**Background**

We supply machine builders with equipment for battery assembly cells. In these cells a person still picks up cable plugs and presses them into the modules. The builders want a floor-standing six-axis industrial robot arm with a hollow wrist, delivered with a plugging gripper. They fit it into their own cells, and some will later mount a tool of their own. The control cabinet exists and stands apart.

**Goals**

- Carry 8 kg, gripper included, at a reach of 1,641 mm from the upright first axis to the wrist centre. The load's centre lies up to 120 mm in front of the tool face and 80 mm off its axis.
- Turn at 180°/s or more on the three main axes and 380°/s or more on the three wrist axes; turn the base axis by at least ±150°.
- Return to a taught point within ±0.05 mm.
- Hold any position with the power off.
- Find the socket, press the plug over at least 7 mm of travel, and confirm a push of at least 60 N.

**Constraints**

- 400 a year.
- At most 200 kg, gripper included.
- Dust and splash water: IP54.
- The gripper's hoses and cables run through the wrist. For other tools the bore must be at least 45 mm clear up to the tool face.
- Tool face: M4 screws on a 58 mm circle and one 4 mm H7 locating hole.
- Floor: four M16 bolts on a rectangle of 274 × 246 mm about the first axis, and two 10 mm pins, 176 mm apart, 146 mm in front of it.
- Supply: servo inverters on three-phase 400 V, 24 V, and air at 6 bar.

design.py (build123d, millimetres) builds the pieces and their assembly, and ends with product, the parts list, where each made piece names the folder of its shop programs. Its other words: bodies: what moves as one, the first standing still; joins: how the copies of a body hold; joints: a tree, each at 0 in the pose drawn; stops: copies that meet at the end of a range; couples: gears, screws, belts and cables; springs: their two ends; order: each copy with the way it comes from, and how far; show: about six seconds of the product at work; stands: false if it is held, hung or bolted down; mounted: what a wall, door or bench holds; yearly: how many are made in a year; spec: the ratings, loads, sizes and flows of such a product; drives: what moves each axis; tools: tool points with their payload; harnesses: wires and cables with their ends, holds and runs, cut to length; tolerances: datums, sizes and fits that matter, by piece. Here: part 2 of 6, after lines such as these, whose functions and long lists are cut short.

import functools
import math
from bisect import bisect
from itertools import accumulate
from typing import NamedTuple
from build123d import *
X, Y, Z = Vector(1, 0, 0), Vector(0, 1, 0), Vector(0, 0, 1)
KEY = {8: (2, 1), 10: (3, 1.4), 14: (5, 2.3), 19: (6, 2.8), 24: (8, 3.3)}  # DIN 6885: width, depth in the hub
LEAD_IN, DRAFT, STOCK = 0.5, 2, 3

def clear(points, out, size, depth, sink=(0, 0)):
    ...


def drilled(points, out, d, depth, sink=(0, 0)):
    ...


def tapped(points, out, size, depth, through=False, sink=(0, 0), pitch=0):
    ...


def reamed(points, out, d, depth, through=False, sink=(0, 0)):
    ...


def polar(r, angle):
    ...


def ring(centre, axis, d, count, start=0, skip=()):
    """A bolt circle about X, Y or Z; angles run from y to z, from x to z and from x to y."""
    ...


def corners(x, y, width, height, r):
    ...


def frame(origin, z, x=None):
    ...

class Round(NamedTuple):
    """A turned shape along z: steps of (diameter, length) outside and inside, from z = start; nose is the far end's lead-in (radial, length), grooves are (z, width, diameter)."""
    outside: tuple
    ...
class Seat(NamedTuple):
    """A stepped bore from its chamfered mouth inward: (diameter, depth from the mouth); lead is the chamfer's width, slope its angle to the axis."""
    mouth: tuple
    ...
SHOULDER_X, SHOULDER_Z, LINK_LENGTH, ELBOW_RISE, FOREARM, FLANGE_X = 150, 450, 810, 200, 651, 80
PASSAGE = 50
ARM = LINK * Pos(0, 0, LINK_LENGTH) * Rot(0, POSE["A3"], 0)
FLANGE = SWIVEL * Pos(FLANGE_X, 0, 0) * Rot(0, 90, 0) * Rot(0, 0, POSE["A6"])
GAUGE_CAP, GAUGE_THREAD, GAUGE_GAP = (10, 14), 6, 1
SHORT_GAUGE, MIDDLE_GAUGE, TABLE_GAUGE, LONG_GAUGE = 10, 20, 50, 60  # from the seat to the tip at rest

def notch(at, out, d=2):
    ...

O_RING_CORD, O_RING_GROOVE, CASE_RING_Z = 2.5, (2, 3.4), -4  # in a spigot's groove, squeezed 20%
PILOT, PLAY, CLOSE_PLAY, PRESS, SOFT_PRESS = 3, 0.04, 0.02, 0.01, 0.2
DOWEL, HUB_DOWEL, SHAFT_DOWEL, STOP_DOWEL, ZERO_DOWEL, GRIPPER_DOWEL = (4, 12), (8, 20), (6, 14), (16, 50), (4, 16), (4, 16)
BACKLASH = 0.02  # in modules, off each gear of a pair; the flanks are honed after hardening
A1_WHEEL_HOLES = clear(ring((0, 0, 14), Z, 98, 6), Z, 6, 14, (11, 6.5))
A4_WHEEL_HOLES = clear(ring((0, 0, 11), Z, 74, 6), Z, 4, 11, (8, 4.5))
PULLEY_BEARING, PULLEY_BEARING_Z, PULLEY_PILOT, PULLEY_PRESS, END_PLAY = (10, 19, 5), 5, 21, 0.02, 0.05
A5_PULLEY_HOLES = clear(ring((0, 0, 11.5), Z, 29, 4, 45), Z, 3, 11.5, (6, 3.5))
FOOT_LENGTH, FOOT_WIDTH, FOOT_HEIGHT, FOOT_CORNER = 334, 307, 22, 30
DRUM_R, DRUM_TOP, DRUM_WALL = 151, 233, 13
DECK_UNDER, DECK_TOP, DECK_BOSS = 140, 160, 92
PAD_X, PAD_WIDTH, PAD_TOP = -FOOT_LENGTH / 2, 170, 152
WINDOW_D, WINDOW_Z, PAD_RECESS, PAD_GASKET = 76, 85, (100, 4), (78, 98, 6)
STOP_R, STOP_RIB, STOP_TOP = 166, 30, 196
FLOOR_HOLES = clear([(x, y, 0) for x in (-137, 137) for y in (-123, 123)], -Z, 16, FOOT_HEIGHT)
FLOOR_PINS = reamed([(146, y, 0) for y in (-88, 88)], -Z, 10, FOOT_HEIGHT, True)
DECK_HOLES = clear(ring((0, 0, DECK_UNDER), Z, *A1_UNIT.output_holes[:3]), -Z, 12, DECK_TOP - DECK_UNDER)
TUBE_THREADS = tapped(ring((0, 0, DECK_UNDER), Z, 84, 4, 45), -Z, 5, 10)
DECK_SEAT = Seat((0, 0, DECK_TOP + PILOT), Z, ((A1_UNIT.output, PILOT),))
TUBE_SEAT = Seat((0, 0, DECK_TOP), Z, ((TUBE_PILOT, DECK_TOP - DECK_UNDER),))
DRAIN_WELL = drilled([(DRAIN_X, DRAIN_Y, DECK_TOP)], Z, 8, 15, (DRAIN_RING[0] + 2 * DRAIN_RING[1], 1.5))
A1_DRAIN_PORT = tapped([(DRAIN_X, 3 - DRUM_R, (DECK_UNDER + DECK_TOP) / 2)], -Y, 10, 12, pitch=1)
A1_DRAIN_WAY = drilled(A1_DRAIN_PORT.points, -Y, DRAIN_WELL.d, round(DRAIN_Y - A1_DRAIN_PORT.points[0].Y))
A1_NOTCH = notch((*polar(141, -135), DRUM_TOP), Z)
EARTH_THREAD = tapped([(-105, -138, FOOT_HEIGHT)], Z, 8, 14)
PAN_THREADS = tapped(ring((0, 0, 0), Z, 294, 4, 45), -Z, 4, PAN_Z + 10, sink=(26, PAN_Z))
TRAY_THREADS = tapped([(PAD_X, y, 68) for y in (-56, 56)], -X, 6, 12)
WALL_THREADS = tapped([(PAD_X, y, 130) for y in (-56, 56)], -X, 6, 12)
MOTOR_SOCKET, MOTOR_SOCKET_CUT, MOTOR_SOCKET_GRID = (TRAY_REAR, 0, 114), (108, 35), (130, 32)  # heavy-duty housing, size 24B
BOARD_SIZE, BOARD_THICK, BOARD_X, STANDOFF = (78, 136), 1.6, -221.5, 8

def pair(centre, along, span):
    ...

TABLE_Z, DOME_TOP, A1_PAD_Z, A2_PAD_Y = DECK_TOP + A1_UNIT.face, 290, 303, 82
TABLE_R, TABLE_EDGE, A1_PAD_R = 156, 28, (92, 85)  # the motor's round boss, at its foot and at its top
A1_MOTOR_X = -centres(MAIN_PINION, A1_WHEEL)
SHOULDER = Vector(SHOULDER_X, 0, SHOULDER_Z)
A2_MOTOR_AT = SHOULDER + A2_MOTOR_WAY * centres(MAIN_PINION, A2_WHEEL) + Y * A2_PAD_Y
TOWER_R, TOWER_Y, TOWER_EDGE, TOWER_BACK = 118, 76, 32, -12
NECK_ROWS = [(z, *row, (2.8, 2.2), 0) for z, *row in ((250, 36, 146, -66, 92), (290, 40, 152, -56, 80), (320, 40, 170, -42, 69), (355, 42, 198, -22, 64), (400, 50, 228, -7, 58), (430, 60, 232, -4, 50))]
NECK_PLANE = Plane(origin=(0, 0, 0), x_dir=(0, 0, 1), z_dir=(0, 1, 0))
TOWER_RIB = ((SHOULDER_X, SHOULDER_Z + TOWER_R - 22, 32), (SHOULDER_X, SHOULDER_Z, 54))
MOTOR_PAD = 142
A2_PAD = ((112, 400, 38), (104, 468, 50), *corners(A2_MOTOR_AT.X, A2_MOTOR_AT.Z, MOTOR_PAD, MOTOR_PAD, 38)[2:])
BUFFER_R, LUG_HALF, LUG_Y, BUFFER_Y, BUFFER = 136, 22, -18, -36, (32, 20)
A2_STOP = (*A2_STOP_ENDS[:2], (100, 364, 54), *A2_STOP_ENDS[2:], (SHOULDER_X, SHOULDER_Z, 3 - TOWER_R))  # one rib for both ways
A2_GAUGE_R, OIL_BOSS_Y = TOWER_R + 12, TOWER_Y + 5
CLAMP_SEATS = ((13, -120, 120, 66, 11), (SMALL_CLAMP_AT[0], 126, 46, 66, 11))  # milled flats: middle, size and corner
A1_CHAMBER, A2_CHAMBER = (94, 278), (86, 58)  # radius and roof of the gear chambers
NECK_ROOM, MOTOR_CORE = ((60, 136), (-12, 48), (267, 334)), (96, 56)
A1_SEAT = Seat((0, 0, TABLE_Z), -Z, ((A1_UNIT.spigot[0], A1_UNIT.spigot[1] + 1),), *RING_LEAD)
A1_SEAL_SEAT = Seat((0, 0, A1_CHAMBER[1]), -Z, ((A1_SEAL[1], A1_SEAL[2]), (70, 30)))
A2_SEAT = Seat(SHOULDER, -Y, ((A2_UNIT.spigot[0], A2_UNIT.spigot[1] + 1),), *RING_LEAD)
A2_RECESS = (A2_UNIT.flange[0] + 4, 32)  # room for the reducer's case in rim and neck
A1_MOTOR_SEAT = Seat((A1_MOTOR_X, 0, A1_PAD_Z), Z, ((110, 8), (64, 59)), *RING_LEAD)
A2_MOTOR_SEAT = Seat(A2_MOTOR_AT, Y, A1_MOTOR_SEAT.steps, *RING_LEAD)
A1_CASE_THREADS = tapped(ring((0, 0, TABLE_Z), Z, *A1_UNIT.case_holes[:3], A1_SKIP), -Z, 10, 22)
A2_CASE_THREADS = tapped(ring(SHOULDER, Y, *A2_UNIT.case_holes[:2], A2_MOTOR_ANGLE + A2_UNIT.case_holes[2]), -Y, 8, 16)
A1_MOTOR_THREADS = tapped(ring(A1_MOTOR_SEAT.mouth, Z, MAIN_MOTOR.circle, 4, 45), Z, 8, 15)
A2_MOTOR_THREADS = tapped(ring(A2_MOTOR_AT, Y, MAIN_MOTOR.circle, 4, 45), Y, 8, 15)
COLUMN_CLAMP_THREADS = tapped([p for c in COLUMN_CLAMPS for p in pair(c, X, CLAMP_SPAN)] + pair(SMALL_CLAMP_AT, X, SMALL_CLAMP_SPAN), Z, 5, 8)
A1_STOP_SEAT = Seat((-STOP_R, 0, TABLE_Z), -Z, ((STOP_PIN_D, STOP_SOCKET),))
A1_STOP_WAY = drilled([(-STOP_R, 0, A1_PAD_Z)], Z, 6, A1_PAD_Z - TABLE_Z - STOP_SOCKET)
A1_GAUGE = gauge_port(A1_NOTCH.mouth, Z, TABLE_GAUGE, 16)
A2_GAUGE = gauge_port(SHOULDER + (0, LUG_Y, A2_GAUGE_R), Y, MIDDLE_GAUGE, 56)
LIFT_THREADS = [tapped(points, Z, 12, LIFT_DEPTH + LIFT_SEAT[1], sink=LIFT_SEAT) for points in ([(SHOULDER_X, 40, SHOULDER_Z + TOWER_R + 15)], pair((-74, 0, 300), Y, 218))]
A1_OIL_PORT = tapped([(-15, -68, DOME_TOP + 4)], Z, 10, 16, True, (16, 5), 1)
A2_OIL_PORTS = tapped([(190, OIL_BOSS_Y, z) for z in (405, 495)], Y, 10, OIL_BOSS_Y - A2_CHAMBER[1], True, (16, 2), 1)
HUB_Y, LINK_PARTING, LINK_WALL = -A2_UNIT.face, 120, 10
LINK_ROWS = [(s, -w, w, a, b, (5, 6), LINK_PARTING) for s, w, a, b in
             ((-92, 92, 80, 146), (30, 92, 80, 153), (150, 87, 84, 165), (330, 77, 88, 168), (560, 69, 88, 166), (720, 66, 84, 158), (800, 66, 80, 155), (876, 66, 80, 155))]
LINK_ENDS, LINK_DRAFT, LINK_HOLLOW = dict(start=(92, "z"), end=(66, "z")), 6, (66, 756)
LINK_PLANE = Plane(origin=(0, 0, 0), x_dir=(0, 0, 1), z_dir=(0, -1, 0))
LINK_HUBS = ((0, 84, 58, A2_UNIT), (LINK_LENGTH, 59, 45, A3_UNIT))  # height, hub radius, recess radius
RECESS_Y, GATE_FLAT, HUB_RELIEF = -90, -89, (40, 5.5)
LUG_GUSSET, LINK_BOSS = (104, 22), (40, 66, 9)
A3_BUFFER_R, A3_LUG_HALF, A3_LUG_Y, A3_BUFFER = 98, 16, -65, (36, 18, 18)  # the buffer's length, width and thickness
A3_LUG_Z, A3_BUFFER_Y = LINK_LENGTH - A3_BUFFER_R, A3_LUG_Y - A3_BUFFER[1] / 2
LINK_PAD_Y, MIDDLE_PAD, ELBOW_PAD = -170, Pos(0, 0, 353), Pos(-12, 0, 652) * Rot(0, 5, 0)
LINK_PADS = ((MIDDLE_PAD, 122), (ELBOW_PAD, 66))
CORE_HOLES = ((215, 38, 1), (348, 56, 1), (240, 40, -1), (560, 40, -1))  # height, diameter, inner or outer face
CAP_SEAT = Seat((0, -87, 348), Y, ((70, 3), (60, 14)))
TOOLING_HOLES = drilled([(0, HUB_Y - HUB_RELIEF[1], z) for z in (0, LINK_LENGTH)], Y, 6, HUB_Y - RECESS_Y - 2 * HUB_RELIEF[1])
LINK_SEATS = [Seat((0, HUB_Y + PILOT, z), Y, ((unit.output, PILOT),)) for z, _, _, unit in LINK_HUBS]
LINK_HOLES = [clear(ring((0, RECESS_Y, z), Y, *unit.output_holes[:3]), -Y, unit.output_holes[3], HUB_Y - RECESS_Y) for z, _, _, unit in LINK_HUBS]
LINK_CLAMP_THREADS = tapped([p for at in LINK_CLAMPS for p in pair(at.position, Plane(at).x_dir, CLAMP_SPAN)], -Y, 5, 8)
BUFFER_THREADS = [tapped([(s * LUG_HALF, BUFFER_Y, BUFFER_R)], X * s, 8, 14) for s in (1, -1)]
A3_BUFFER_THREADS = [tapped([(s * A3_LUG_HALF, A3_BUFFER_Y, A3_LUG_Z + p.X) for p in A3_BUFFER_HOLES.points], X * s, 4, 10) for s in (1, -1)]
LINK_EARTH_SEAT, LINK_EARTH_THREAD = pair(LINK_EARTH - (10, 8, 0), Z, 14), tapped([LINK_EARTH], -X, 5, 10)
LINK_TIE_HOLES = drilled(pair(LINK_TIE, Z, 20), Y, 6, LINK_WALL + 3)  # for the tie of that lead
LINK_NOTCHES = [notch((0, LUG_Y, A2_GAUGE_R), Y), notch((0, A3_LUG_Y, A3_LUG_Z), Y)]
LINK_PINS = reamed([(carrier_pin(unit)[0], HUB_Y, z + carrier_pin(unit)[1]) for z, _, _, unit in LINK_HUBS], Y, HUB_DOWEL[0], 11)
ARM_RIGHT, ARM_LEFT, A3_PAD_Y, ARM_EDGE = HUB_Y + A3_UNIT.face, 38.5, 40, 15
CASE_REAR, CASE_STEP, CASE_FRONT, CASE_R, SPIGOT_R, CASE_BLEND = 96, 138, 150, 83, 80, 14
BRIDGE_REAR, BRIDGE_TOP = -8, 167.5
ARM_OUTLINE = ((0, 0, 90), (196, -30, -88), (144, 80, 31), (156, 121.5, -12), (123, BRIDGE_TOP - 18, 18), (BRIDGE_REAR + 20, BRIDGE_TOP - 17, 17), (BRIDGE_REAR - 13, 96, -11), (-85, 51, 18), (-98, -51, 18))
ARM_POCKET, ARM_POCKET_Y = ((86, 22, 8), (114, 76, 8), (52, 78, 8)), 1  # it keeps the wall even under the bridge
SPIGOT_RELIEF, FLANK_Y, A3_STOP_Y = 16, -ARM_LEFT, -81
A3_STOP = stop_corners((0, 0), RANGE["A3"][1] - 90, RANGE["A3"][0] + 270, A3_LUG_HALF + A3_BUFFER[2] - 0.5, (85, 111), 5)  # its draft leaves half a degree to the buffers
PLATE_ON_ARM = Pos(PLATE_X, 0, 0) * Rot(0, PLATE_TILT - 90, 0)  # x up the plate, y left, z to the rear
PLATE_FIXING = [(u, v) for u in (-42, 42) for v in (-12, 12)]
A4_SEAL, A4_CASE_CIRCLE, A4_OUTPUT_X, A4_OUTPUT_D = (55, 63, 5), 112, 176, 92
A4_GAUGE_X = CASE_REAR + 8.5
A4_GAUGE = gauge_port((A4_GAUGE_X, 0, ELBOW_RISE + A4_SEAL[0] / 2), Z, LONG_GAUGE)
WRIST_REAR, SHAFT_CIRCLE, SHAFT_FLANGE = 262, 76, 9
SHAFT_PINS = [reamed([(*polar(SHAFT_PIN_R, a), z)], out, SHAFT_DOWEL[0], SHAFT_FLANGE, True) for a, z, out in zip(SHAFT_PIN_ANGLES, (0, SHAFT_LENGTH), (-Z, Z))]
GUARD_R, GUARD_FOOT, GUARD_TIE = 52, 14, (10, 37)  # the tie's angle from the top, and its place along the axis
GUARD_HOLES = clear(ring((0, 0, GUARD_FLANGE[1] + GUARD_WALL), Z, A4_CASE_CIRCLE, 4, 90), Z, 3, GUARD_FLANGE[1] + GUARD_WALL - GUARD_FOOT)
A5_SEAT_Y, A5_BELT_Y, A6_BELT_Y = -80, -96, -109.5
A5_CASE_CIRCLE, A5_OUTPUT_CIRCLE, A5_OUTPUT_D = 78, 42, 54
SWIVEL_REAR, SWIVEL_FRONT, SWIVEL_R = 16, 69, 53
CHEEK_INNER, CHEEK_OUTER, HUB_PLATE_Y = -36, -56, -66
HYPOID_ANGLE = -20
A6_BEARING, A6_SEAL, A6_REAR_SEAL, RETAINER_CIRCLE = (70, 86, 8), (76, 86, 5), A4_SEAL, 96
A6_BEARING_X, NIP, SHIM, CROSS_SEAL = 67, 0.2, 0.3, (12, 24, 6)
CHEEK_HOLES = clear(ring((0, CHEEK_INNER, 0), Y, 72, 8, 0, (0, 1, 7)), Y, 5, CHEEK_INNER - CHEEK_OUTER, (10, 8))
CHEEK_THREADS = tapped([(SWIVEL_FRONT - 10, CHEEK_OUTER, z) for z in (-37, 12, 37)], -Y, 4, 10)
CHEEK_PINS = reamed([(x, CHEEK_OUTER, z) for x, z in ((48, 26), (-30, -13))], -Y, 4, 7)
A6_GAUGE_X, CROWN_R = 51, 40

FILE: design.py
HUB_ANGLE = HYPOID_ANGLE + 22.5  # the pocket lies midway between two screws
HUB_PILOT = Seat((0, CHEEK_OUTER, 0), Y, ((24, CHEEK_OUTER - HUB_PLATE_Y),))
HUB_HOLES = clear(ring((0, CHEEK_OUTER, 0), Y, A5_OUTPUT_CIRCLE, 8, HUB_ANGLE), Y, 4, 10, (8, 4.5))
HUB_THREADS = tapped([(p.X, CHEEK_OUTER, p.Z) for p in CHEEK_HOLES.points], Y, 5, 10, True)
HUB_PINS = reamed(CHEEK_PINS.points, Y, 4, 10, True)
HUB_NOSE_HOLES = clear([(p.X, HUB_PLATE_Y, p.Z) for p in CHEEK_THREADS.points], -Y, 4, 10, (8, 5))
RETAINER_SPIGOT, RETAINER_LENGTH = SWIVEL_FRONT - A6_BEARING_X + NIP, 10
RETAINER = Round(((A6_BEARING[1] - PLAY, RETAINER_SPIGOT), (2 * SWIVEL_R, RETAINER_LENGTH - RETAINER_SPIGOT)), ((80, RETAINER_LENGTH - A6_SEAL[2]), A6_SEAL[1:]), edge=0.3)
RETAINER_HOLES = clear(ring((0, 0, RETAINER_LENGTH), Z, RETAINER_CIRCLE, 8, 22.5), Z, 3, RETAINER_LENGTH - RETAINER_SPIGOT, (6, 3))
FLANGE_LENGTH, CROWN_PILOT, CROWN_CIRCLE = FLANGE_X - A6_BEARING_X + A6_BEARING[2] - NIP, (54, 3.5), 62.5
CROWN_BACK = -FLANGE_LENGTH - NIP - SHIM
TOOL_FLANGE = Round(((A6_BEARING[0], A6_BEARING[2] - NIP), (A6_SEAL[0], FLANGE_X - A6_BEARING_X)), (CROWN_PILOT, (PASSAGE, FLANGE_LENGTH - CROWN_PILOT[1])), -FLANGE_LENGTH)
TOOL_CIRCLE = 58
TOOL_THREADS = tapped(ring((0, 0, 0), Z, TOOL_CIRCLE, 6, 0, (3,)), Z, 4, 8)
TOOL_PIN = reamed([(-TOOL_CIRCLE / 2, 0, 0)], Z, 4, 6)
CROWN_THREADS = tapped(ring((0, 0, -FLANGE_LENGTH), Z, CROWN_CIRCLE, 6, 30), -Z, 4, 8)
FLANGE_PIN = reamed(ring((0, 0, -FLANGE_LENGTH), Z, CROWN_CIRCLE, 1, 180), -Z, DOWEL[0], 6)  # clocks the flange to the zeroing notch on the crown

# ---- Gripper, in the flange's frame moved to the pressing axis; z runs away from the flange
GRIPPER_X = -18
GRIPPER = FLANGE * Pos(GRIPPER_X, 0, 0)
ADAPTER_D, ADAPTER_THICK, ADAPTER_RIM, CYLINDER_GRID = 86, 10, 2, 22  # ISO 21287, bore 20
CYLINDER_SPOTS = [(a * CYLINDER_GRID / 2, b * CYLINDER_GRID / 2) for a in (-1, 1) for b in (-1, 1)]
ADAPTER = Round(((ADAPTER_D, ADAPTER_THICK + ADAPTER_RIM),), start=-ADAPTER_RIM)
ADAPTER_SEAT = Seat((0, 0, -ADAPTER_RIM), -Z, ((A6_SEAL[0] + PLAY, ADAPTER_RIM),))
ADAPTER_HOLES = clear(ring((0, 0, ADAPTER_THICK), Z, TOOL_CIRCLE, 6, 0, (0, 3)), Z, 4, ADAPTER_THICK, (8, 4.5))
ADAPTER_TIES = clear([(GRIPPER_X + x, y, 0) for x, y in CYLINDER_SPOTS], -Z, 5, ADAPTER_THICK, (9.5, 5.5))
ADAPTER_PIN = reamed(TOOL_PIN.points, -Z, 4, ADAPTER_THICK, True)
ADAPTER_WAY = drilled([(16, 0, 0)], -Z, 24, ADAPTER_THICK)
SPACER = Round(((39, 16), (42, 26)), ((12, 42),), ADAPTER_THICK, grooves=((33, 1, 41), (42, 1, 41)))
BRACKET_Z, BRACKET_SHEET, BRACKET_WIDTH, BRACKET_X, BRACKET_END = 52, 4, 40, -50, 122
SPACER_HOLES = clear([(x, y, BRACKET_Z) for x, y in CYLINDER_SPOTS], Z, 5, 42)
BRACKET_HOLES = clear([(x, y, BRACKET_Z) for x, y in CYLINDER_SPOTS], -Z, 5, BRACKET_SHEET)
STACK_PINS = (-12.5, 12.5)  # two dowels in each joint of the stack keep camera and jaws in their places
ADAPTER_PINS = reamed([(GRIPPER_X, y, ADAPTER_THICK) for y in STACK_PINS], Z, GRIPPER_DOWEL[0], ADAPTER_THICK, True)
SPACER_PINS = [reamed([(0, y, z) for y in STACK_PINS], out, GRIPPER_DOWEL[0], depth) for z, out, depth in ((ADAPTER_THICK, -Z, 11), (BRACKET_Z, Z, 8))]
BRACKET_PIN, BRACKET_SLOT = reamed(SPACER_PINS[1].points[:1], -Z, GRIPPER_DOWEL[0], BRACKET_SHEET, True), (5.5, GRIPPER_DOWEL[0] + 0.1)  # the second dowel stands in a slot
TIE_X = -31  # a cable tie holds the tool lines on the bracket
TIE_HOLES = drilled(pair((TIE_X, 0, BRACKET_Z), X, 10), -Z, 5, BRACKET_SHEET)
CAMERA_HOLES = clear([(BRACKET_X + BRACKET_SHEET, 0, z) for z in (91, 112)], X, 4, BRACKET_SHEET)
CAMERA_SIDE, CAMERA_TOP, CAMERA_LENGTHS = 45, 66, (19, 35, 16)
CAMERA_X = BRACKET_X - CAMERA_SIDE / 2
CYLINDER_SIDE, CYLINDER_TOP, CYLINDER_END, YOKE_TOP, YOKE_END, STROKE = 36, BRACKET_Z + BRACKET_SHEET, 108, 112, 120, 10
HEAD_PLATE, HEAD_TOP, HEAD_UNDER, HEAD_WIDTH, HEAD_SPAN = (38, 42, 6), 126, 135, 36, (-31, 29)
LEG, LEG_Y, LEG_END = (16, 8), 25, 161
FOOT_TOP, FOOT_END, FOOT_SPAN, FOOT_WIDE, FOOT_NOTCH, FOOT_TRAVEL = 162, 171, (-30, 20), 14, (16, 4), 3
GUIDE_Y, GUIDE_D, SENSOR_Y, SPRING = 14, 5, -26, (8, 1, 9, 35.5)  # spring: outside, wire, coils, free length
GUIDE_SEAT = HEAD_TOP + 1
HEAD_HOLES = clear([(13 * s, 11 * s, HEAD_UNDER) for s in (-1, 1)], Z, 4, 9, (7.5, 4.5))
HEAD_PLATE_HOLES = clear([(p.X, p.Y, HEAD_TOP) for p in HEAD_HOLES.points], Z, 4, HEAD_PLATE[2])
HEAD_PINS = reamed([(p.X, -p.Y, HEAD_TOP) for p in HEAD_HOLES.points], -Z, GRIPPER_DOWEL[0], HEAD_UNDER - HEAD_TOP, True)
HEAD_PLATE_PINS = reamed(HEAD_PINS.points, Z, GRIPPER_DOWEL[0], HEAD_PLATE[2], True)
HEAD_PLATE_WAYS = drilled([(0, y, HEAD_TOP) for y in (-GUIDE_Y, GUIDE_Y)], Z, 11, HEAD_PLATE[2])
GUIDE_HOLES = reamed([(0, y, HEAD_TOP) for y in (-GUIDE_Y, GUIDE_Y)], -Z, GUIDE_D, 9, True, (9.5, GUIDE_SEAT - HEAD_TOP))
JAW_UNIT, JAW_TRAVEL = (18, 12, 18), 1.5
JAW_UNIT_HOLES = clear([(x, 0, HEAD_TOP) for x in (-4.5, 4.5)], -Z, 2.5, 9, (5, 3))
SENSOR_THREAD = tapped([(0, SENSOR_Y, HEAD_TOP)], -Z, 4, 9, True, pitch=0.5)
PLUNGER_THREAD = tapped([(0, LEG_Y, LEG_END)], Z, 4, 11)
FOOT_THREADS = tapped([(0, y, FOOT_TOP) for y in (-GUIDE_Y, GUIDE_Y)], -Z, 4, FOOT_END - FOOT_TOP, True)
FINGER, FINGER_TOP = (3, 14, 23), HEAD_UNDER + JAW_UNIT[2] + 0.5
FINGER_HOLES = clear([(JAW_UNIT[0] / 2 + FINGER[0], y, FINGER_TOP + 3.5) for y in (-3, 3)], X, 2.5, FINGER[0])

# ---- Valve plate; its units are (middle along, middle across, length, width, height)
PLATE = ARM * PLATE_ON_ARM
PLATE_SPAN, PLATE_SIDES, PLATE_SHEET, PLATE_EDGE = (-215, 255), (-62, 92), 3, 20
PLATE_HOLES = clear([(u, v, PLATE_SHEET) for u, v in PLATE_FIXING], Z, 6, PLATE_SHEET)
PLATE_INLET = drilled([(140, 62, 0)], -Z, 25.5, PLATE_SHEET)
EDGE_TIES = [Vector(u, PLATE_SIDES[0], 13) for u in (188, 238)]  # the air lines and the signal lines are tied where they pass over the edge
EDGE_TIE_HOLES = drilled([p for tie in EDGE_TIES for p in pair(tie, X, 12)], -Y, 5, PLATE_SHEET)
FLOOR_TIE = Vector(200, 40, PLATE_SHEET)
FLOOR_TIE_HOLES = drilled(pair(FLOOR_TIE, X, 12), Z, 5, PLATE_SHEET)
PLATE_SPARE = drilled([(-196, 60, 0)], -Z, 9, PLATE_SHEET)
PLATE_UNITS = {"IO module": (-102, 44, 100, 72, 26), "Bus coupler": (-6, 30, 46, 104, 56), "Valve terminal": (88, 42, 66, 76, 48), "Cable duct": (-72, -41, 260, 25, 30)}
UNIT_STUDS = {name: drilled(pair((u, v, PLATE_SHEET), X if a > b else Y, max(a, b) - 11), Z, 4, PLATE_SHEET) for name, (u, v, a, b, _) in PLATE_UNITS.items()}
UNIT_FOOT = 5
PORT_RISE = 6
PORTS = {  # along, across, diameter
    "IO module": [(u, v, 14) for u in (22, 0, -22) for v in (-22, 0, 22)],
    "Bus coupler": [(u, v, 14) for u in (11, -11) for v in (-26, 0, 26)],
    "Valve terminal": [(-23, -13, 12), (-23, 13, 14)],
}
COUPLER_MODULES = (3, 26)  # count and pitch
MANIFOLD_TOP, VALVE_STATIONS, VALVE_WIDTH = 20, (-19.5, -6.5, 6.5, 19.5), 12  # two of the four valves are spare
SOLENOID, VALVE, VALVE_PORTS = (-12, 5, 25), (5, 33, 20), (25, 13)  # from, to and height; places of the two working ports

# ---- Faces of the bought units
LOCK_NUT, PANEL_SHANK, SOCKET_INSERT, SENSOR_LENGTH = 4, 10, 8, 32.5
SOCKET_HOLES = clear([(a * MOTOR_SOCKET_GRID[0] / 2, b * MOTOR_SOCKET_GRID[1] / 2, 4) for a in (-1, 1) for b in (-1, 1)], Z, 4, 4)
# The motor socket's frame holds one insulating module of six contacts for each axis, and has an earth terminal at each end
SOCKET_FLANGE, SOCKET_BODY, SOCKET_FRAME, SOCKET_MODULE, SOCKET_CONTACT = (140, 43), (120, 43), (106, 34), (14.7, 32), (2.5, 7, 10)  # the contact's diameter and its two pitches
SOCKET_MODULES, SOCKET_EARTHS = [SOCKET_MODULE[0] * (k - 2.5) for k in range(6)], [(x, 0) for x in (-49, 49)]
SOCKET_PINS = [(x + SOCKET_CONTACT[1] * column / 2, SOCKET_CONTACT[2] * row) for x in SOCKET_MODULES for column in (-1, 1) for row in (-1, 0, 1)]
STANDOFF_THREAD = tapped([(0, 0, STANDOFF)], Z, 3, 6, True)
A1_WHEEL_Z, A2_WHEEL_Z, A3_CUP_Z, A4_WHEEL_Z = -23, -20, -45, -29
A1_CRANK_THREADS = tapped([(p.X, p.Y, A1_WHEEL_Z) for p in A1_WHEEL_HOLES.points], -Z, 6, 10, True)
A2_CRANK_THREAD = tapped([(0, 0, A2_WHEEL_Z - 23)], -Z, 8, 20)
A4_SPLINE = Round(((103 - PLAY, 13.3), (99, O_RING_GROOVE[1]), (103 - PLAY, 2.3), (120, 14), (103, 10)), ((78, 10.8), (84, 18.2), (100, 14)), -19)
A4_GENERATOR = Round(((62, 11), (82, 9), (66, 0.9), (62, 11.1), (80.9, 10), (62, 7.8)), ((58, 49.8),), -40)
A4_FLEXSPLINE = [(25, -56), (25.7, -57), (26.8, -57), (27.5, -55), (27.5, 10), (40.5, 10), (40.5, -8), (41.9, -8), (41.9, 10.1), (46, 10.1), (46, 26), (28, 26), (28, 22.5), (25, 22.5)]
A4_CASE_HOLES = clear(ring((0, 0, 14), Z, A4_CASE_CIRCLE, 8, 22.5), Z, 4, 14)
A4_GUARD_THREADS = tapped([(p.X, p.Y, GUARD_FOOT) for p in GUARD_HOLES.points], Z, 3, 8, True)
A4_NOTCH, A6_NOTCH = notch((0, A4_SEAL[0] / 2, A4_GAUGE_X - CASE_FRONT), Y, 1), notch((0, CROWN_R, A6_GAUGE_X - FLANGE_X), Y)
A4_INPUT_THREADS = tapped([(p.X, p.Y, A4_WHEEL_Z) for p in A4_WHEEL_HOLES.points], -Z, 4, 9, True)
A4_OUTPUT_THREADS = tapped(ring((0, 0, A4_OUTPUT_X - CASE_FRONT), Z, SHAFT_CIRCLE, 6), Z, 6, 13, True)
A4_OUTPUT_PIN = SHAFT_PINS[0].points[0] + Z * (A4_OUTPUT_X - CASE_FRONT)  # the reducers of A2 to A4 are ordered with a slot for their dowel
A5_SPLINE = Round(((56, 6), (86, 8), (70 - PLAY, 12)), ((46, 6.8), (49, 9.2), (66, 10)), -14)
A5_PILOT = PULLEY_BEARING_Z - END_PLAY
A5_GENERATOR = Round(((PULLEY_PILOT - CLOSE_PLAY, A5_PILOT), (40, 1.9), (36, 7.1), (45.9, 6), (22, 2.8), (17.9, 8)), ((16, 1), (13, A5_PILOT + 24.8)), A5_BELT_Y - A5_SEAT_Y - A5_PILOT)
A5_FLEXSPLINE = [(9, 2), (23, 2), (23, -7), (24.4, -7), (24.4, 2.1), (27, 2.1), (27, 14), (12, 14), (12, 17), (9, 17)]
A5_CASE_HOLES = clear(ring((0, 0, -8), Z, A5_CASE_CIRCLE, 8, 22.5), -Z, 3, 8)
A5_INPUT_THREADS = tapped([(p.X, p.Y, A5_BELT_Y - A5_SEAT_Y) for p in A5_PULLEY_HOLES.points], -Z, 3, 8, True)
A5_OUTPUT_THREADS = tapped(ring((0, 0, HUB_PLATE_Y - A5_SEAT_Y), Z, A5_OUTPUT_CIRCLE, 8, -HUB_ANGLE), Z, 4, 9, True)
ELBOW_SHANK, ELBOW_BODY, ELBOW_R, ELBOW_SOCKET = (25, 12), (19, 33, 5), 20, 20  # thread and length; bore, outside and collar
PLATE_BEND, ARM_BEND, ARM_SWIVEL = 90, 45, -10  # angles of the two conduit elbows
GUIDE_SCREW = Round(((9, 4), (GUIDE_D - 0.06, FOOT_TOP - GUIDE_SEAT), (4, 8)), start=-4, edge=0.3)
CROWN = [(25, -56), (25.7, -57), (26.8, -57), (27.5, -55.5), (27.5, -27), (35, -27), (35, -36.7), (CROWN_R, -36.3), (CROWN_R, -22), (38, -22), (38, CROWN_BACK),
         *((r, CROWN_BACK + z) for r in [(CROWN_PILOT[0] - CLOSE_PLAY) / 2] for r, z in ((r, 0), (r, PILOT), (r - LEAD_IN, CROWN_PILOT[1]), (25, CROWN_PILOT[1])))]
CROWN_HOLES = clear([(p.X, p.Y, -27) for p in CROWN_THREADS.points], -Z, 4, 27 + CROWN_BACK)
CAMERA_PORTS = [Vector(CAMERA_X, y, CAMERA_TOP - 9) for y in (-11, 11)]
CAMERA_THREADS = tapped([p - X * BRACKET_SHEET for p in CAMERA_HOLES.points], X, 4, 8, True)
CYLINDER_PORTS = [Vector(CYLINDER_SIDE / 2 + 8, 0, z) for z in (CYLINDER_TOP + 16, CYLINDER_END - 12)]
CYLINDER_THREADS = tapped([(x, y, CYLINDER_TOP) for x, y in CYLINDER_SPOTS], -Z, 5, 12, True)
YOKE_THREADS = tapped([(p.X, p.Y, YOKE_END) for p in HEAD_HOLES.points], Z, 4, YOKE_END - YOKE_TOP, True)
CYLINDER_PIN = drilled([(0, STACK_PINS[0], CYLINDER_TOP)], -Z, GRIPPER_DOWEL[0] + CLOSE_PLAY, 6)
YOKE_PINS = drilled([(p.X, p.Y, YOKE_END) for p in HEAD_PINS.points], Z, GRIPPER_DOWEL[0] + CLOSE_PLAY, 5)
JAW_PORTS = [Vector(JAW_UNIT[0] / 2 + 4, 0, HEAD_UNDER + z) for z in (5, 12)]
JAW_UNIT_STUDS = tapped([(p.X, 0, HEAD_UNDER) for p in JAW_UNIT_HOLES.points], -Z, 2.5, 6, True)
JAW_THREADS = tapped([p - X * FINGER[0] for p in FINGER_HOLES.points], X, 2.5, 5, True)


# ---- Sculpted bodies
def section(x, y0, y1, z0, z1, n, mid, slope, side):
    """The outline across X at x: y0 to y1 wide at height mid, z0 to z1 high. n: 2 an ellipse, 3 full, 6 nearly square; (above, below) if they differ. Both halves lean in from mid by slope, the draft."""
    y, half, edges = (y0 + y1) / 2, (y1 - y0) / 2, []
    for high, power in zip((z1 - mid, z0 - mid), n if isinstance(n, tuple) else (n, n)):
        if abs(high) < 1e-6:
            edges.append(Edge.make_line((x, y1, mid), (x, y0, mid)))
            continue
        lean = min(slope * abs(high), 0.6 * half)
        turns = [k * math.pi / 400 for k in range(401)]
        rise = [abs(math.sin(t)) ** (2 / power) if 0 < k < 400 else 0 for k, t in enumerate(turns)]
        fine = [Vector(x, y + (half - lean * r) * math.copysign(abs(math.cos(t)) ** (2 / power), math.cos(t)), mid + high * r) for t, r in zip(turns, rise)]
        run = [0, *accumulate((b - a).length for a, b in zip(fine, fine[1:]))]
        spots = [(bisect(run, s := run[-1] * k / 12) - 1, s) for k in range(1, 12)]
        points = [fine[0], *(fine[i] + (fine[i + 1] - fine[i]) * ((s - run[i]) / (run[i + 1] - run[i])) for i, s in spots), fine[-1]]
        ways = [Vector(0, -lean, way * high).normalized() * (run[-1] / 12) for way in (1, -1)]
        edges.append(Edge.make_spline(points, ways, parameters=list(range(13)), scale=False))
    return Wire([edges[side < 0], Edge.make_line((x, y0, mid), (x, y1, mid))] if side else edges)


def rounded(s, depth, how):
    """Rows that close the end s over depth: a "dome", a barrel about "y" or "z" (which narrows at its tip, for draft), or "flat" with an edge of that radius."""
    x, y0, y1, z0, z1, n, mid = s
    y, out = (y0 + y1) / 2, []
    for f in (0.12, 0.2, 0.3, 0.4, 0.5, 0.6, 0.7, 0.8, 0.87, 0.93, 0.97, 0.99, 1):
        fy, fz = {"dome": (f, f), "y": (1, f), "z": (f, 1 - (1 - f) ** 4 * 1.3), "flat": (1, 1)}[how]
        edge = abs(depth) * (1 - f) * (how == "flat")
        out.append((x + depth * (1 - math.sqrt(1 - f * f)), y + (y0 - y) * fy + edge, y + (y1 - y) * fy - edge, mid + (z0 - mid) * fz + edge, mid + (z1 - mid) * fz - edge, n, mid))
    return out


def even(rows):
    """Rows at even steps, on curves that pass through the given ones and never overshoot them: a loft through uneven sections bulges."""
    flat = [(*r[:5], *(r[5] if isinstance(r[5], tuple) else (r[5], r[5])), r[6]) for r in rows]
    steps = [math.hypot(b[0] - a[0], max(abs(v - u) for u, v in zip(a[1:5], b[1:5]))) for a, b in zip(flat, flat[1:])]
    rates = [[(v - u) / h for u, v in zip(a, b)] for a, b, h in zip(flat, flat[1:], steps)]
    slopes = [rates[0], *([2 * p * q / (p + q) if p * q > 0 else 0 for p, q in zip(a, b)] for a, b in zip(rates, rates[1:])), rates[-1]]
    out, count = [], min(max(round(sum(steps) / 15), 20), 40)
    for i in range(count):
        s, k = i * sum(steps) / (count - 1), 0
        while k < len(steps) - 1 and s > steps[k]:
            s, k = s - steps[k], k + 1
        t, h = s / steps[k], steps[k]
        r = [(1 + 2 * t) * (1 - t) ** 2 * a + t * (1 - t) ** 2 * h * p + t * t * (3 - 2 * t) * b + t * t * (t - 1) * h * q for a, b, p, q in zip(flat[k], flat[k + 1], slopes[k], slopes[k + 1])]
        out.append((*r[:5], (r[5], r[6]), r[7]))
    return out


def laid(rows, wall, start, end, past):
    rows = [(*r[:5], r[5] if len(r) > 5 else 2.5, r[6] if len(r) > 6 else (r[3] + r[4]) / 2) for r in rows]
    if wall:
        slope = lambda k, i: (rows[min(k + 1, len(rows) - 1)][i] - rows[max(k - 1, 0)][i]) / (rows[min(k + 1, len(rows) - 1)][0] - rows[max(k - 1, 0)][0])
        rows = [(r[0], *(r[i] + wall * math.hypot(1, slope(k, i)) * (1 if i % 2 else -1) for i in range(1, 5)), *r[5:]) for k, r in enumerate(rows)]
    for way, how in ((1, start), (-1, end)):
        first, rest = (rows[0], rows[1:]) if way > 0 else (rows[-1], rows[-2::-1])
        first = (first[0] + way * (wall if how else -past * bool(wall)), *first[1:])
        rows = ((rounded(first, way * max(how[0] - wall, 1), how[1]) if how else [first]) + rest)[::way]
    return even(rows)


def body(rows, wall=0.0, start=None, end=None, side=0, past=1.0, draft=1.5, at=Plane.XY):
    """A smooth solid along X through rows (x, y0, y1, z0, z1, n, mid); n and mid may be left off; mid = z0 (a flat bottom) is for solid bodies with square or dome ends only.
    start, end: (depth, "dome", "y", "z" or "flat") closes that end inside the first or last x, round or with an edge radius, and the next row lies further in than depth; None cuts it square and leaves it open.
    With wall: the room inside, which runs past an open end. side: 1 or -1 gives only what lies above or below mid; a room then reaches 1 past it, so that a half shell is the one less the other. at: where X, Y and Z lie."""
    rows = [(*r[:6], r[6] - side * bool(wall)) for r in laid(rows, wall, start, end, past)]
    near = [(rows[max(k - 1, 0)], rows[min(k + 1, len(rows) - 1)]) for k in range(len(rows))]
    steep = [min(math.hypot(1, max(abs(b[1] - a[1]), abs(b[2] - a[2])) / (b[0] - a[0])), 4) for a, b in near]
    return Solid.make_loft([at * section(*r, math.tan(math.radians(draft)) * s, side) for r, s in zip(rows, steep)])


def outline(circles, inset=0.0):
    """A closed wire of arcs and their common tangents, anticlockwise round (x, y, radius)."""
    circles = [(Vector(x, y), r - inset) for x, y, r in circles]
    if len(circles) == 1:
        return Wire.make_circle(circles[0][1], Plane(circles[0][0]))
    after = circles[1:] + circles[:1]
    leave = [math.degrees(math.atan2((b - a).Y, (b - a).X) - math.acos((p - q) / (b - a).length)) for (a, p), (b, q) in zip(circles, after)]
    edges = []
    for k, ((a, p), (b, q)) in enumerate(zip(circles, after)):
        turn = (leave[k] - leave[k - 1]) % 360 - (360 if p < 0 else 0)
        edges.append(Edge.make_three_point_arc(*(a + polar(p, leave[k - 1] + turn * f) for f in (0, 0.5, 1))))
        edges.append(Edge.make_line(a + polar(p, leave[k]), b + polar(q, leave[k])))
    return Wire(edges)


def side_face(circles, y, inset=0.0):
    return Face(Plane.XZ.offset(-y) * outline(circles, inset))


def slab(circles, y0, y1, edge=0.0, draft=DRAFT, inset=0.0):
    """A side outline drawn with draft from y0 to y1, where its edge is rounded."""
    solid = Solid.extrude(side_face(circles, y0, inset), Y * (y1 - y0))
    solid = solid.draft([f for f in solid.faces() if abs(f.normal_at().Y) < 0.5], Plane(Y * y0, z_dir=Y * (y1 - y0)), draft)
    return solid.fillet(edge, solid.edges().group_by(Axis.Y)[-(y1 > y0)]) if edge else solid


def blend(radius):
    """Rounds the corners that the last feature makes with the body."""
    fillet(edges(Select.NEW), radius)


def rod(start, way, d, length):
    return Solid.make_cylinder(d / 2, length, Plane(origin=start, z_dir=way))


def block(xs, ys, zs):
    return Solid.make_box(abs(xs[1] - xs[0]), abs(ys[1] - ys[0]), abs(zs[1] - zs[0]), Plane((min(xs), min(ys), min(zs))))


def roof(at, out, pull, reach=400):
    """All beyond a face that lies along the pull, less its machining stock, which is thickest at the parting."""
    at, fall, side = Vector(at), out * (reach * math.tan(math.radians(1.1))), out.cross(pull) * reach
    rim = [at, at + pull * reach - fall, at + pull * reach + out * 60, at - pull * reach + out * 60, at - pull * reach - fall]
    return Solid.extrude(Face(Wire.make_polygon([p - side for p in rim])), side * 2)


def half_section(points):
    """(radius, z) points as a face to revolve about Z."""
    return Face(Wire.make_polygon([(r, 0, z) for r, z in points]))


def stepped(steps, start, edge, way):
    """The (radius, z) line of turned steps, with every outer corner chamfered; way is 1 outside and -1 in a bore."""
    line, z = [], start
    for k, (d, length) in enumerate(steps):
        r = d / 2
        line += [(r - way * edge, z), (r, z + edge)] if k == 0 or way * (d - steps[k - 1][0]) > 0 else [(r, z)]
        z += length
        line += [(r, z - edge), (r - way * edge, z)] if k == len(steps) - 1 or way * (d - steps[k + 1][0]) > 0 else [(r, z)]
    return line


def turned(shape):
    outside = stepped(shape.outside, shape.start, shape.edge, 1)
    if shape.nose:
        (r, _), (_, end) = outside[-2:]
        outside[-2:] = [(r, end - shape.nose[1]), (r - shape.nose[0], end)]
    for z, width, d in shape.grooves:
        k, r = next((k, r) for k, (r, at) in enumerate(outside) if at > z)
        outside[k:k] = [(r, z), (d / 2, z), (d / 2, z + width), (r, z + width)]
    inside = stepped(shape.inside, shape.start, shape.edge, -1) or [(0, outside[0][1]), (0, outside[-1][1])]
    return half_section(outside + inside[::-1])


def hole_line(h):
    (sink_d, sink_depth), r = h.sink, h.d / 2
    line = [(0, 0), (sink_d / 2, 0), (sink_d / 2, -sink_depth), (r, -sink_depth)] if sink_d else [(0, 0), (r, 0)]
    if h.through:
        return line + [(r, -h.depth), (0, -h.depth)]
    core, floor = (r - h.pitch / 2, h.depth + 2.5 * h.pitch) if h.kind == "tap" else (r - 0.1, h.depth + 1)
    return line + [(r, -h.depth), (core, -h.depth), (core, -floor), (0, -floor - core * math.tan(math.radians(20)))]


def bores(*features):
    """The solids that holes and stepped seats take away."""
    out = []
    for f in features:
        if isinstance(f, Seat):
            line, top = [(0, 0), (f.steps[0][0] / 2 + f.lead, 0)], f.lead / math.tan(math.radians(f.slope))
            for d, depth in f.steps:
                line, top = line + [(d / 2, -top), (d / 2, -depth)], depth
            line, points = line + [(0, -top)], [f.mouth]
        else:
            line, points = hole_line(f), f.points
        out += [Solid.revolve(half_section(line), 360, Axis.Z).moved(frame(p, f.out)) for p in points]
    return out


def toothed(gear, grow=0.0):
    """The involute outline of a 20 degree spur gear, a tooth on +x."""
    pitch, angle = gear.module * gear.teeth / 2, math.radians(20)
    base, root, tip = pitch * math.cos(angle), pitch - 1.25 * gear.module + grow, pitch + gear.module + 0.05 + grow
    involute = lambda r: math.tan(a := math.acos(min(base / r, 1))) - a
    half = lambda r: math.degrees((gear.module * (math.pi / 2 - BACKLASH) + grow) / (2 * pitch) + involute(pitch) - involute(r))
    low, step, edges = max(base, root), 360 / gear.teeth, []
    radii = [low + (tip - low) * f for f in (0, 0.15, 0.4, 0.7, 1)]
    for a in (k * step for k in range(gear.teeth)):
        for s in (-1, 1):
            edges.append(Edge.make_spline([Vector(polar(r, a + s * half(r))) for r in radii]))
            if low > root:
                edges.append(Edge.make_line(polar(root, a + s * half(low)), polar(low, a + s * half(low))))
        edges.append(Edge.make_three_point_arc(polar(tip, a - half(tip)), polar(tip, a), polar(tip, a + half(tip))))
        edges.append(Edge.make_three_point_arc(polar(root, a + half(low)), polar(root, a + step / 2), polar(root, a + step - half(low))))
    return Face(Wire(edges))

def dowel_slot(at, depth, length=DOWEL[0] + 1, width=DOWEL[0] + CLOSE_PLAY):
    """A slot that points at the Z axis, so that its dowel only clocks the piece."""
    at = Vector(at)
    ends = pair(at, Vector(at.X, at.Y).normalized(), length - width)
    return Solid.extrude(Face(Pos(0, 0, at.Z) * outline([(p.X, p.Y, width / 2) for p in ends])), depth)


def keyway(d, z0, z1):
    width, depth = KEY[d]
    return block((0, d / 2 + depth), (-width / 2, width / 2), (z0, z1))


def shaft_key(d, z0, z1):
    width, depth = KEY[d]
    return block((0, d / 2 + depth - 0.2), (-width / 2, width / 2), (z0, z1))


def folded(plane, outer, sheet):
    """The section of sheet bent square at an inside radius of its thickness; the metal lies left of the outer line."""
    outer = [Vector(p) for p in outer]
    left = [Z.cross((b - a).normalized()) * sheet for a, b in zip(outer, outer[1:])]
    inner = [outer[0] + left[0], *(p + a + b for p, a, b in zip(outer[1:], left, left[1:])), outer[-1] + left[-1]]
    face = Face(Wire.make_polygon(outer + inner[::-1]))
    for line, r in ((outer, 2 * sheet), (inner, sheet)):
        face = face.fillet_2d(r, [v for v in face.vertices() if any((Vector(v) - p).length < 1e-4 for p in line[1:-1])])
    return plane * face


# ---- Castings: each is its cast body, less its cores, less what is machined
@functools.cache
def base_casting():
    top = DRUM_R - DRUM_TOP * math.tan(math.radians(1))
    with BuildPart() as foot:
        with BuildSketch(Plane.XY.offset(-STOCK)):
            RectangleRounded(FOOT_LENGTH, FOOT_WIDTH, FOOT_CORNER)
        extrude(amount=FOOT_HEIGHT + 20, taper=DRAFT)
        flare = half_section([(DRUM_R - 3, FOOT_HEIGHT), (FOOT_WIDTH, FOOT_HEIGHT), (FOOT_WIDTH, DRUM_TOP), (DRUM_R - 3, DRUM_TOP)])
        revolve(flare.fillet_2d(16, flare.vertices().sort_by_distance((0, 0, 0))[:1]), Axis.Z, mode=Mode.SUBTRACT)
    with BuildPart() as part:
        revolve(half_section([(0, -STOCK), (DRUM_R, -STOCK), (top, DRUM_TOP - 2), (top - 2, DRUM_TOP), (top - 2.5, DRUM_TOP + STOCK), (0, DRUM_TOP + STOCK)]), Axis.Z)
        with BuildSketch(Plane.XY.offset(-STOCK)):  # pad for the connector box
            with Locations((PAD_X + 30, 0)):
                RectangleRounded(70, PAD_WIDTH, 10)
        extrude(amount=PAD_TOP + STOCK, taper=1.1)
        blend(8)
        with BuildSketch(Plane.XY.offset(-STOCK)):  # A1 stop
            with Locations((STOP_R - 8, 0)):
                RectangleRounded(44, STOP_RIB, 8)
        extrude(amount=STOP_TOP + STOCK, taper=1.1)
        blend(4)
        add(foot.part)
        well = half_section([(0, DECK_TOP + PILOT), (DECK_BOSS - 2, DECK_TOP + PILOT), (DECK_BOSS + 4, DECK_TOP - 3), (top - DRUM_WALL - 1, DECK_TOP - 3), (top - DRUM_WALL + 1, DRUM_TOP + STOCK + 1), (0, DRUM_TOP + STOCK + 1)])
        revolve(well.fillet_2d(5, well.vertices().group_by(Axis.Z)[0]), Axis.Z, mode=Mode.SUBTRACT)
    return part.part


@functools.cache
def base_core():
    with BuildPart() as part:
        r = DRUM_R - DRUM_WALL
        room = half_section([(0, -30), (r - 1, -30), (r, -STOCK), (r - 3, DECK_UNDER + 3), (DECK_BOSS - 4, DECK_UNDER + 3), (DECK_BOSS - 10, DECK_UNDER - 2), (0, DECK_UNDER - 2)])
        revolve(room.fillet_2d(6, room.vertices().group_by(Axis.Z)[-1]), Axis.Z)
        with BuildSketch(Plane.YZ):  # cable window
            with Locations((0, WINDOW_Z)):
                Circle(WINDOW_D / 2)
        extrude(amount=PAD_X - 15)
        add(rod((PAD_X + PAD_RECESS[1], 0, WINDOW_Z), -X, PAD_RECESS[0], 15))  # recess for the gasket of the connector box
    return part.part


def make_base():
    with BuildPart() as part:
        add(base_casting())
        add(base_core(), mode=Mode.SUBTRACT)
        split(bisect_by=Plane.XY)
        split(bisect_by=Plane.XY.offset(DRUM_TOP), keep=Keep.BOTTOM)  # track of the gauge pin
        split(bisect_by=Plane.YZ.offset(PAD_X))
        add(rod((0, 0, DECK_UNDER), -Z, 2 * DECK_BOSS, 10), mode=Mode.SUBTRACT)
        add(bores(DECK_SEAT, TUBE_SEAT, DECK_HOLES, TUBE_THREADS, FLOOR_HOLES, FLOOR_PINS, TRAY_THREADS, WALL_THREADS, EARTH_THREAD, A1_NOTCH), mode=Mode.SUBTRACT)
        add(bores(DRAIN_WELL, A1_DRAIN_PORT, A1_DRAIN_WAY, PAN_THREADS), mode=Mode.SUBTRACT)
    return part.part


@functools.cache
def column_casting():
    low, case, neck = TABLE_Z - 10, ((SHOULDER_X, SHOULDER_Z, TOWER_R),), body(NECK_ROWS, draft=2, at=NECK_PLANE)
    with BuildPart() as foot:  # table, with the boss of the A1 motor
        table = half_section([(0, low), (TABLE_R, low), (TABLE_R, DOME_TOP + 1), (0, DOME_TOP + 4)])
        revolve(turn(180) * table.fillet_2d(TABLE_EDGE, table.vertices().sort_by_distance((TABLE_R, 0, DOME_TOP))[:1]), Axis.Z)
        add(Solid.make_cone(*A1_PAD_R, A1_PAD_Z + 12 - low, Plane((A1_MOTOR_X, 0, low))))
        blend(16)
        add(roof((A1_MOTOR_X, 0, A1_PAD_Z + STOCK + 1), Z, Y), mode=Mode.SUBTRACT)
    with BuildPart() as left:  # A2 gear case, with its rib and the pad of the motor
        add(slab(case, 0, TOWER_Y, TOWER_EDGE, 4))
        add(slab(TOWER_RIB, 0, TOWER_Y - 18, 10, 4))
        blend(10)
        add(slab(A2_PAD, 0, A2_PAD_Y + 20))
        blend(16)
        split(bisect_by=Plane.XZ.offset(-A2_PAD_Y - STOCK))
        add(neck.split(Plane.XZ, Keep.BOTTOM))
        blend(12)
    with BuildPart() as part:
        add([slab(circles, 0, TOWER_BACK, 10, 4) for circles in (case, A2_PAD)])
        add(neck.split(Plane.XZ))
        add(left.part)
        add(foot.part)
        blend(14)
        add([slab(((p.X, p.Z, 13),), TOWER_Y - 4, p.Y, 1.5) for p in A2_OIL_PORTS.points])
        add(slab(A2_STOP, 0, BUFFER_Y - 16, 6))
        for y in (LUG_Y + GAUGE_GAP + MIDDLE_GAUGE + 2, -9):  # lug of the gauge cartridge
            add(slab(((SHOULDER_X, SHOULDER_Z + A2_GAUGE_R, 10), (SHOULDER_X, SHOULDER_Z + TOWER_R - 4, 14)), 0, y, 1.5))
        add(roof((0, 0, TABLE_Z - 5), -Z, Y), mode=Mode.SUBTRACT)
    return part.part


@functools.cache
def column_cores():
    """The A1 and A2 gear chambers, each with its print."""
    cores = []
    for (r, depth), place in (((A1_CHAMBER[0], A1_CHAMBER[1] - TABLE_Z), Pos(0, 0, TABLE_Z)), (A2_CHAMBER, frame(SHOULDER, Y))):
        line = half_section([(0, -40), (r, -40), (r + 1, 0), (r - 1, depth), (0, depth)])
        cores.append(Solid.revolve(line.fillet_2d(3, [line.vertices().sort_by_distance((r, 0, depth))[0]]), 360, Axis.Z).moved(place))
    neck = block(*NECK_ROOM)
    under_motor = [rod((A1_MOTOR_X, 0, z), Z, d, A1_PAD_Z + 30 - z) for d, z in zip(MOTOR_CORE, (TABLE_Z + 34, TABLE_Z + 12))]
    return [cores[0].fuse(neck.fillet(12, neck.edges()), *under_motor), cores[1].fuse(slab(((A2_MOTOR_AT.X, A2_MOTOR_AT.Z, MOTOR_CORE[0] / 2 + 2),), 27, A2_PAD_Y + 30))]


def make_column():
    with BuildPart() as part:
        add(column_casting())
        add(column_cores(), mode=Mode.SUBTRACT)
        split(bisect_by=Plane.XY.offset(TABLE_Z))
        add(rod(A2_MOTOR_AT, Y, 1.5 * MOTOR_PAD, 10), mode=Mode.SUBTRACT)
        add(rod(A1_MOTOR_SEAT.mouth, Z, 2 * A1_PAD_R[0], 10), mode=Mode.SUBTRACT)
        for flat in CLAMP_SEATS:
            extrude(Face(Pos(0, 0, DOME_TOP) * outline(corners(*flat))), 10, Z, mode=Mode.SUBTRACT)
        add(rod(SHOULDER, -Y, *A2_RECESS), mode=Mode.SUBTRACT)
        add(bores(A1_SEAT, A1_SEAL_SEAT, A2_SEAT, A1_MOTOR_SEAT, A2_MOTOR_SEAT), mode=Mode.SUBTRACT)
        add(bores(A1_CASE_THREADS, A2_CASE_THREADS, A1_MOTOR_THREADS, A2_MOTOR_THREADS, COLUMN_CLAMP_THREADS, A1_OIL_PORT, A2_OIL_PORTS), mode=Mode.SUBTRACT)
        add(bores(A1_STOP_SEAT, A1_STOP_WAY, *A1_GAUGE, *A2_GAUGE, *LIFT_THREADS), mode=Mode.SUBTRACT)
    return part.part


@functools.cache
def link_casting():
    with BuildPart() as part:
        add(body(LINK_ROWS, draft=LINK_DRAFT, at=LINK_PLANE, **LINK_ENDS))
        for z, hub, _, _ in LINK_HUBS:
            add(slab(((0, z, hub + 1.5),), 10 - LINK_PARTING, HUB_Y + PILOT + 2))
            blend(5)
            add(slab(((0, z, HUB_RELIEF[0] / 2 + 2),), HUB_Y + 6, HUB_Y - HUB_RELIEF[1], 2, 10), mode=Mode.SUBTRACT)
        add(slab(corners(0, BUFFER_R, *LUG_GUSSET, 9), -92, BUFFER_Y - 20, 6))  # A2 lug, on its gusset
        blend(5)
        add(slab(corners(0, BUFFER_R, 2 * LUG_HALF + 9, 43, 9), -92, LUG_Y + STOCK, 4))
        blend(3)
        add(slab(corners(0, A3_LUG_Z, 2 * A3_LUG_HALF + 7, A3_BUFFER[0] + 6, 6), -92, A3_LUG_Y + STOCK, 1.5))  # A3 lug
        blend(5)
        add(slab((LINK_BOSS,), -140, -163, 3))
        blend(2)
        for pad, width in LINK_PADS:
            add(pad * slab(corners(0, 0, width, 34, 8), -140, LINK_PAD_Y - 2))
            blend(5)
    return part.part


@functools.cache
def link_core():
    first, last = LINK_HOLLOW
    rows = [(first, *LINK_ROWS[1][1:]), *LINK_ROWS[2:5], (last, *LINK_ROWS[5][1:])]
    with BuildPart() as part:
        add(body(rows, LINK_WALL, (24, "flat"), (24, "flat"), draft=LINK_DRAFT, at=LINK_PLANE))
        add(link_prints())
    return part.part


def link_recesses():
    return [slab(((0, z, r + 5),), -190, RECESS_Y - 2, 3, 3).fuse(slab(((0, z, HUB_RELIEF[0] / 2 + 1),), RECESS_Y - 3, RECESS_Y + HUB_RELIEF[1], 2, 10)) for z, _, r, _ in LINK_HUBS]


def link_prints():
    return [slab(((0, z, d / 2 + 1),), -LINK_PARTING, -LINK_PARTING + 70 * way) for z, d, way in CORE_HOLES]


def make_link_arm():
    with BuildPart() as part:
        add(link_casting())
        add([link_core(), *link_recesses()], mode=Mode.SUBTRACT)
        split(bisect_by=Plane.XY.offset(GATE_FLAT))
        for z, hub, recess, _ in LINK_HUBS:
            add(rod((0, HUB_Y + PILOT, z), Y, 2 * hub + 6, 5), mode=Mode.SUBTRACT)
            add(rod((0, RECESS_Y, z), -Y, 2 * recess - 6, 6), mode=Mode.SUBTRACT)
        add(block((-70, 70), (LINK_PAD_Y, LINK_PAD_Y - 5), (300, 720)), mode=Mode.SUBTRACT)
        add([rod(track.mouth, Y, 80, 2 * STOCK) for track in LINK_NOTCHES], mode=Mode.SUBTRACT)  # tracks of the gauge pins
        for s in (1, -1):  # seats of the buffers
            add(block((s * LUG_HALF, s * 40), (BUFFER_Y - 18, 0), (BUFFER_R - 30, BUFFER_R + 30)), mode=Mode.SUBTRACT)
            add(block((s * A3_LUG_HALF, s * 36), (A3_LUG_Y - A3_BUFFER[1], 0), (A3_LUG_Z - 26, A3_LUG_Z + 26)), mode=Mode.SUBTRACT)
        add(bores(*LINK_SEATS, CAP_SEAT, TOOLING_HOLES, *LINK_HOLES, LINK_PINS, LINK_CLAMP_THREADS, *BUFFER_THREADS, *A3_BUFFER_THREADS, *LINK_NOTCHES), mode=Mode.SUBTRACT)
        extrude(side_face([(p.X, p.Z, 10) for p in LINK_EARTH_SEAT], LINK_EARTH_SEAT[0].Y), 30, Y, mode=Mode.SUBTRACT)
        add(bores(LINK_EARTH_THREAD, LINK_TIE_HOLES), mode=Mode.SUBTRACT)
    return part.part


@functools.cache
def arm_casting():
    line = half_section([(0, CASE_REAR - 6), (CASE_R, CASE_REAR - 1), (CASE_R, CASE_FRONT + 30), (0, CASE_FRONT + 30)])
    barrel = Solid.revolve(line.fillet_2d(11, line.vertices().sort_by_distance((CASE_R, 0, 0))[:1]), 360, Axis.Z).moved(frame((0, 0, ELBOW_RISE), X, Z))
    with BuildPart() as case:  # the bridge runs out into the A4 gear case
        add([slab(corners(140, BRIDGE_TOP - 50, 200, 100, 18), 0, y, ARM_EDGE, 1.5) for y in (FLANK_Y, ARM_LEFT)])
        split(bisect_by=Plane.YZ.offset(CASE_FRONT + 30), keep=Keep.BOTTOM)
        add(barrel)
        blend(CASE_BLEND)
        add(roof((CASE_STEP + 2, 0, ELBOW_RISE), X, Y), mode=Mode.SUBTRACT)
        add(rod((CASE_STEP - 4, 0, ELBOW_RISE), X, 2 * SPIGOT_R + 5, 22).cut(roof((CASE_FRONT + 4, 0, ELBOW_RISE), X, Y)))  # spigot of the drum
        top = A4_GAUGE[0].points[0] + Z * 2  # boss of the gauge cartridge
        add(Solid.make_cone(8, 10, 18, Plane(top + Z, z_dir=-Z)).cut(roof(top, Z, Y)))
    with BuildPart() as part:
        add([slab(ARM_OUTLINE, 0, y, ARM_EDGE, 1.5) for y in (FLANK_Y, ARM_LEFT)])
        add(case.part)
        add(slab(A3_STOP, 0, A3_STOP_Y, 2, 1.1))
        add(slab(((0, -A3_BUFFER_R, 11), (0, -76, 20)), 0, ARM_RIGHT + 4, 3))  # lug of the gauge cartridge
        add(slab(((0, 0, 72),), 0, A3_PAD_Y + STOCK))
        add(slab(ARM_POCKET, A3_PAD_Y, ARM_POCKET_Y, 4, 3), mode=Mode.SUBTRACT)
    return part.part
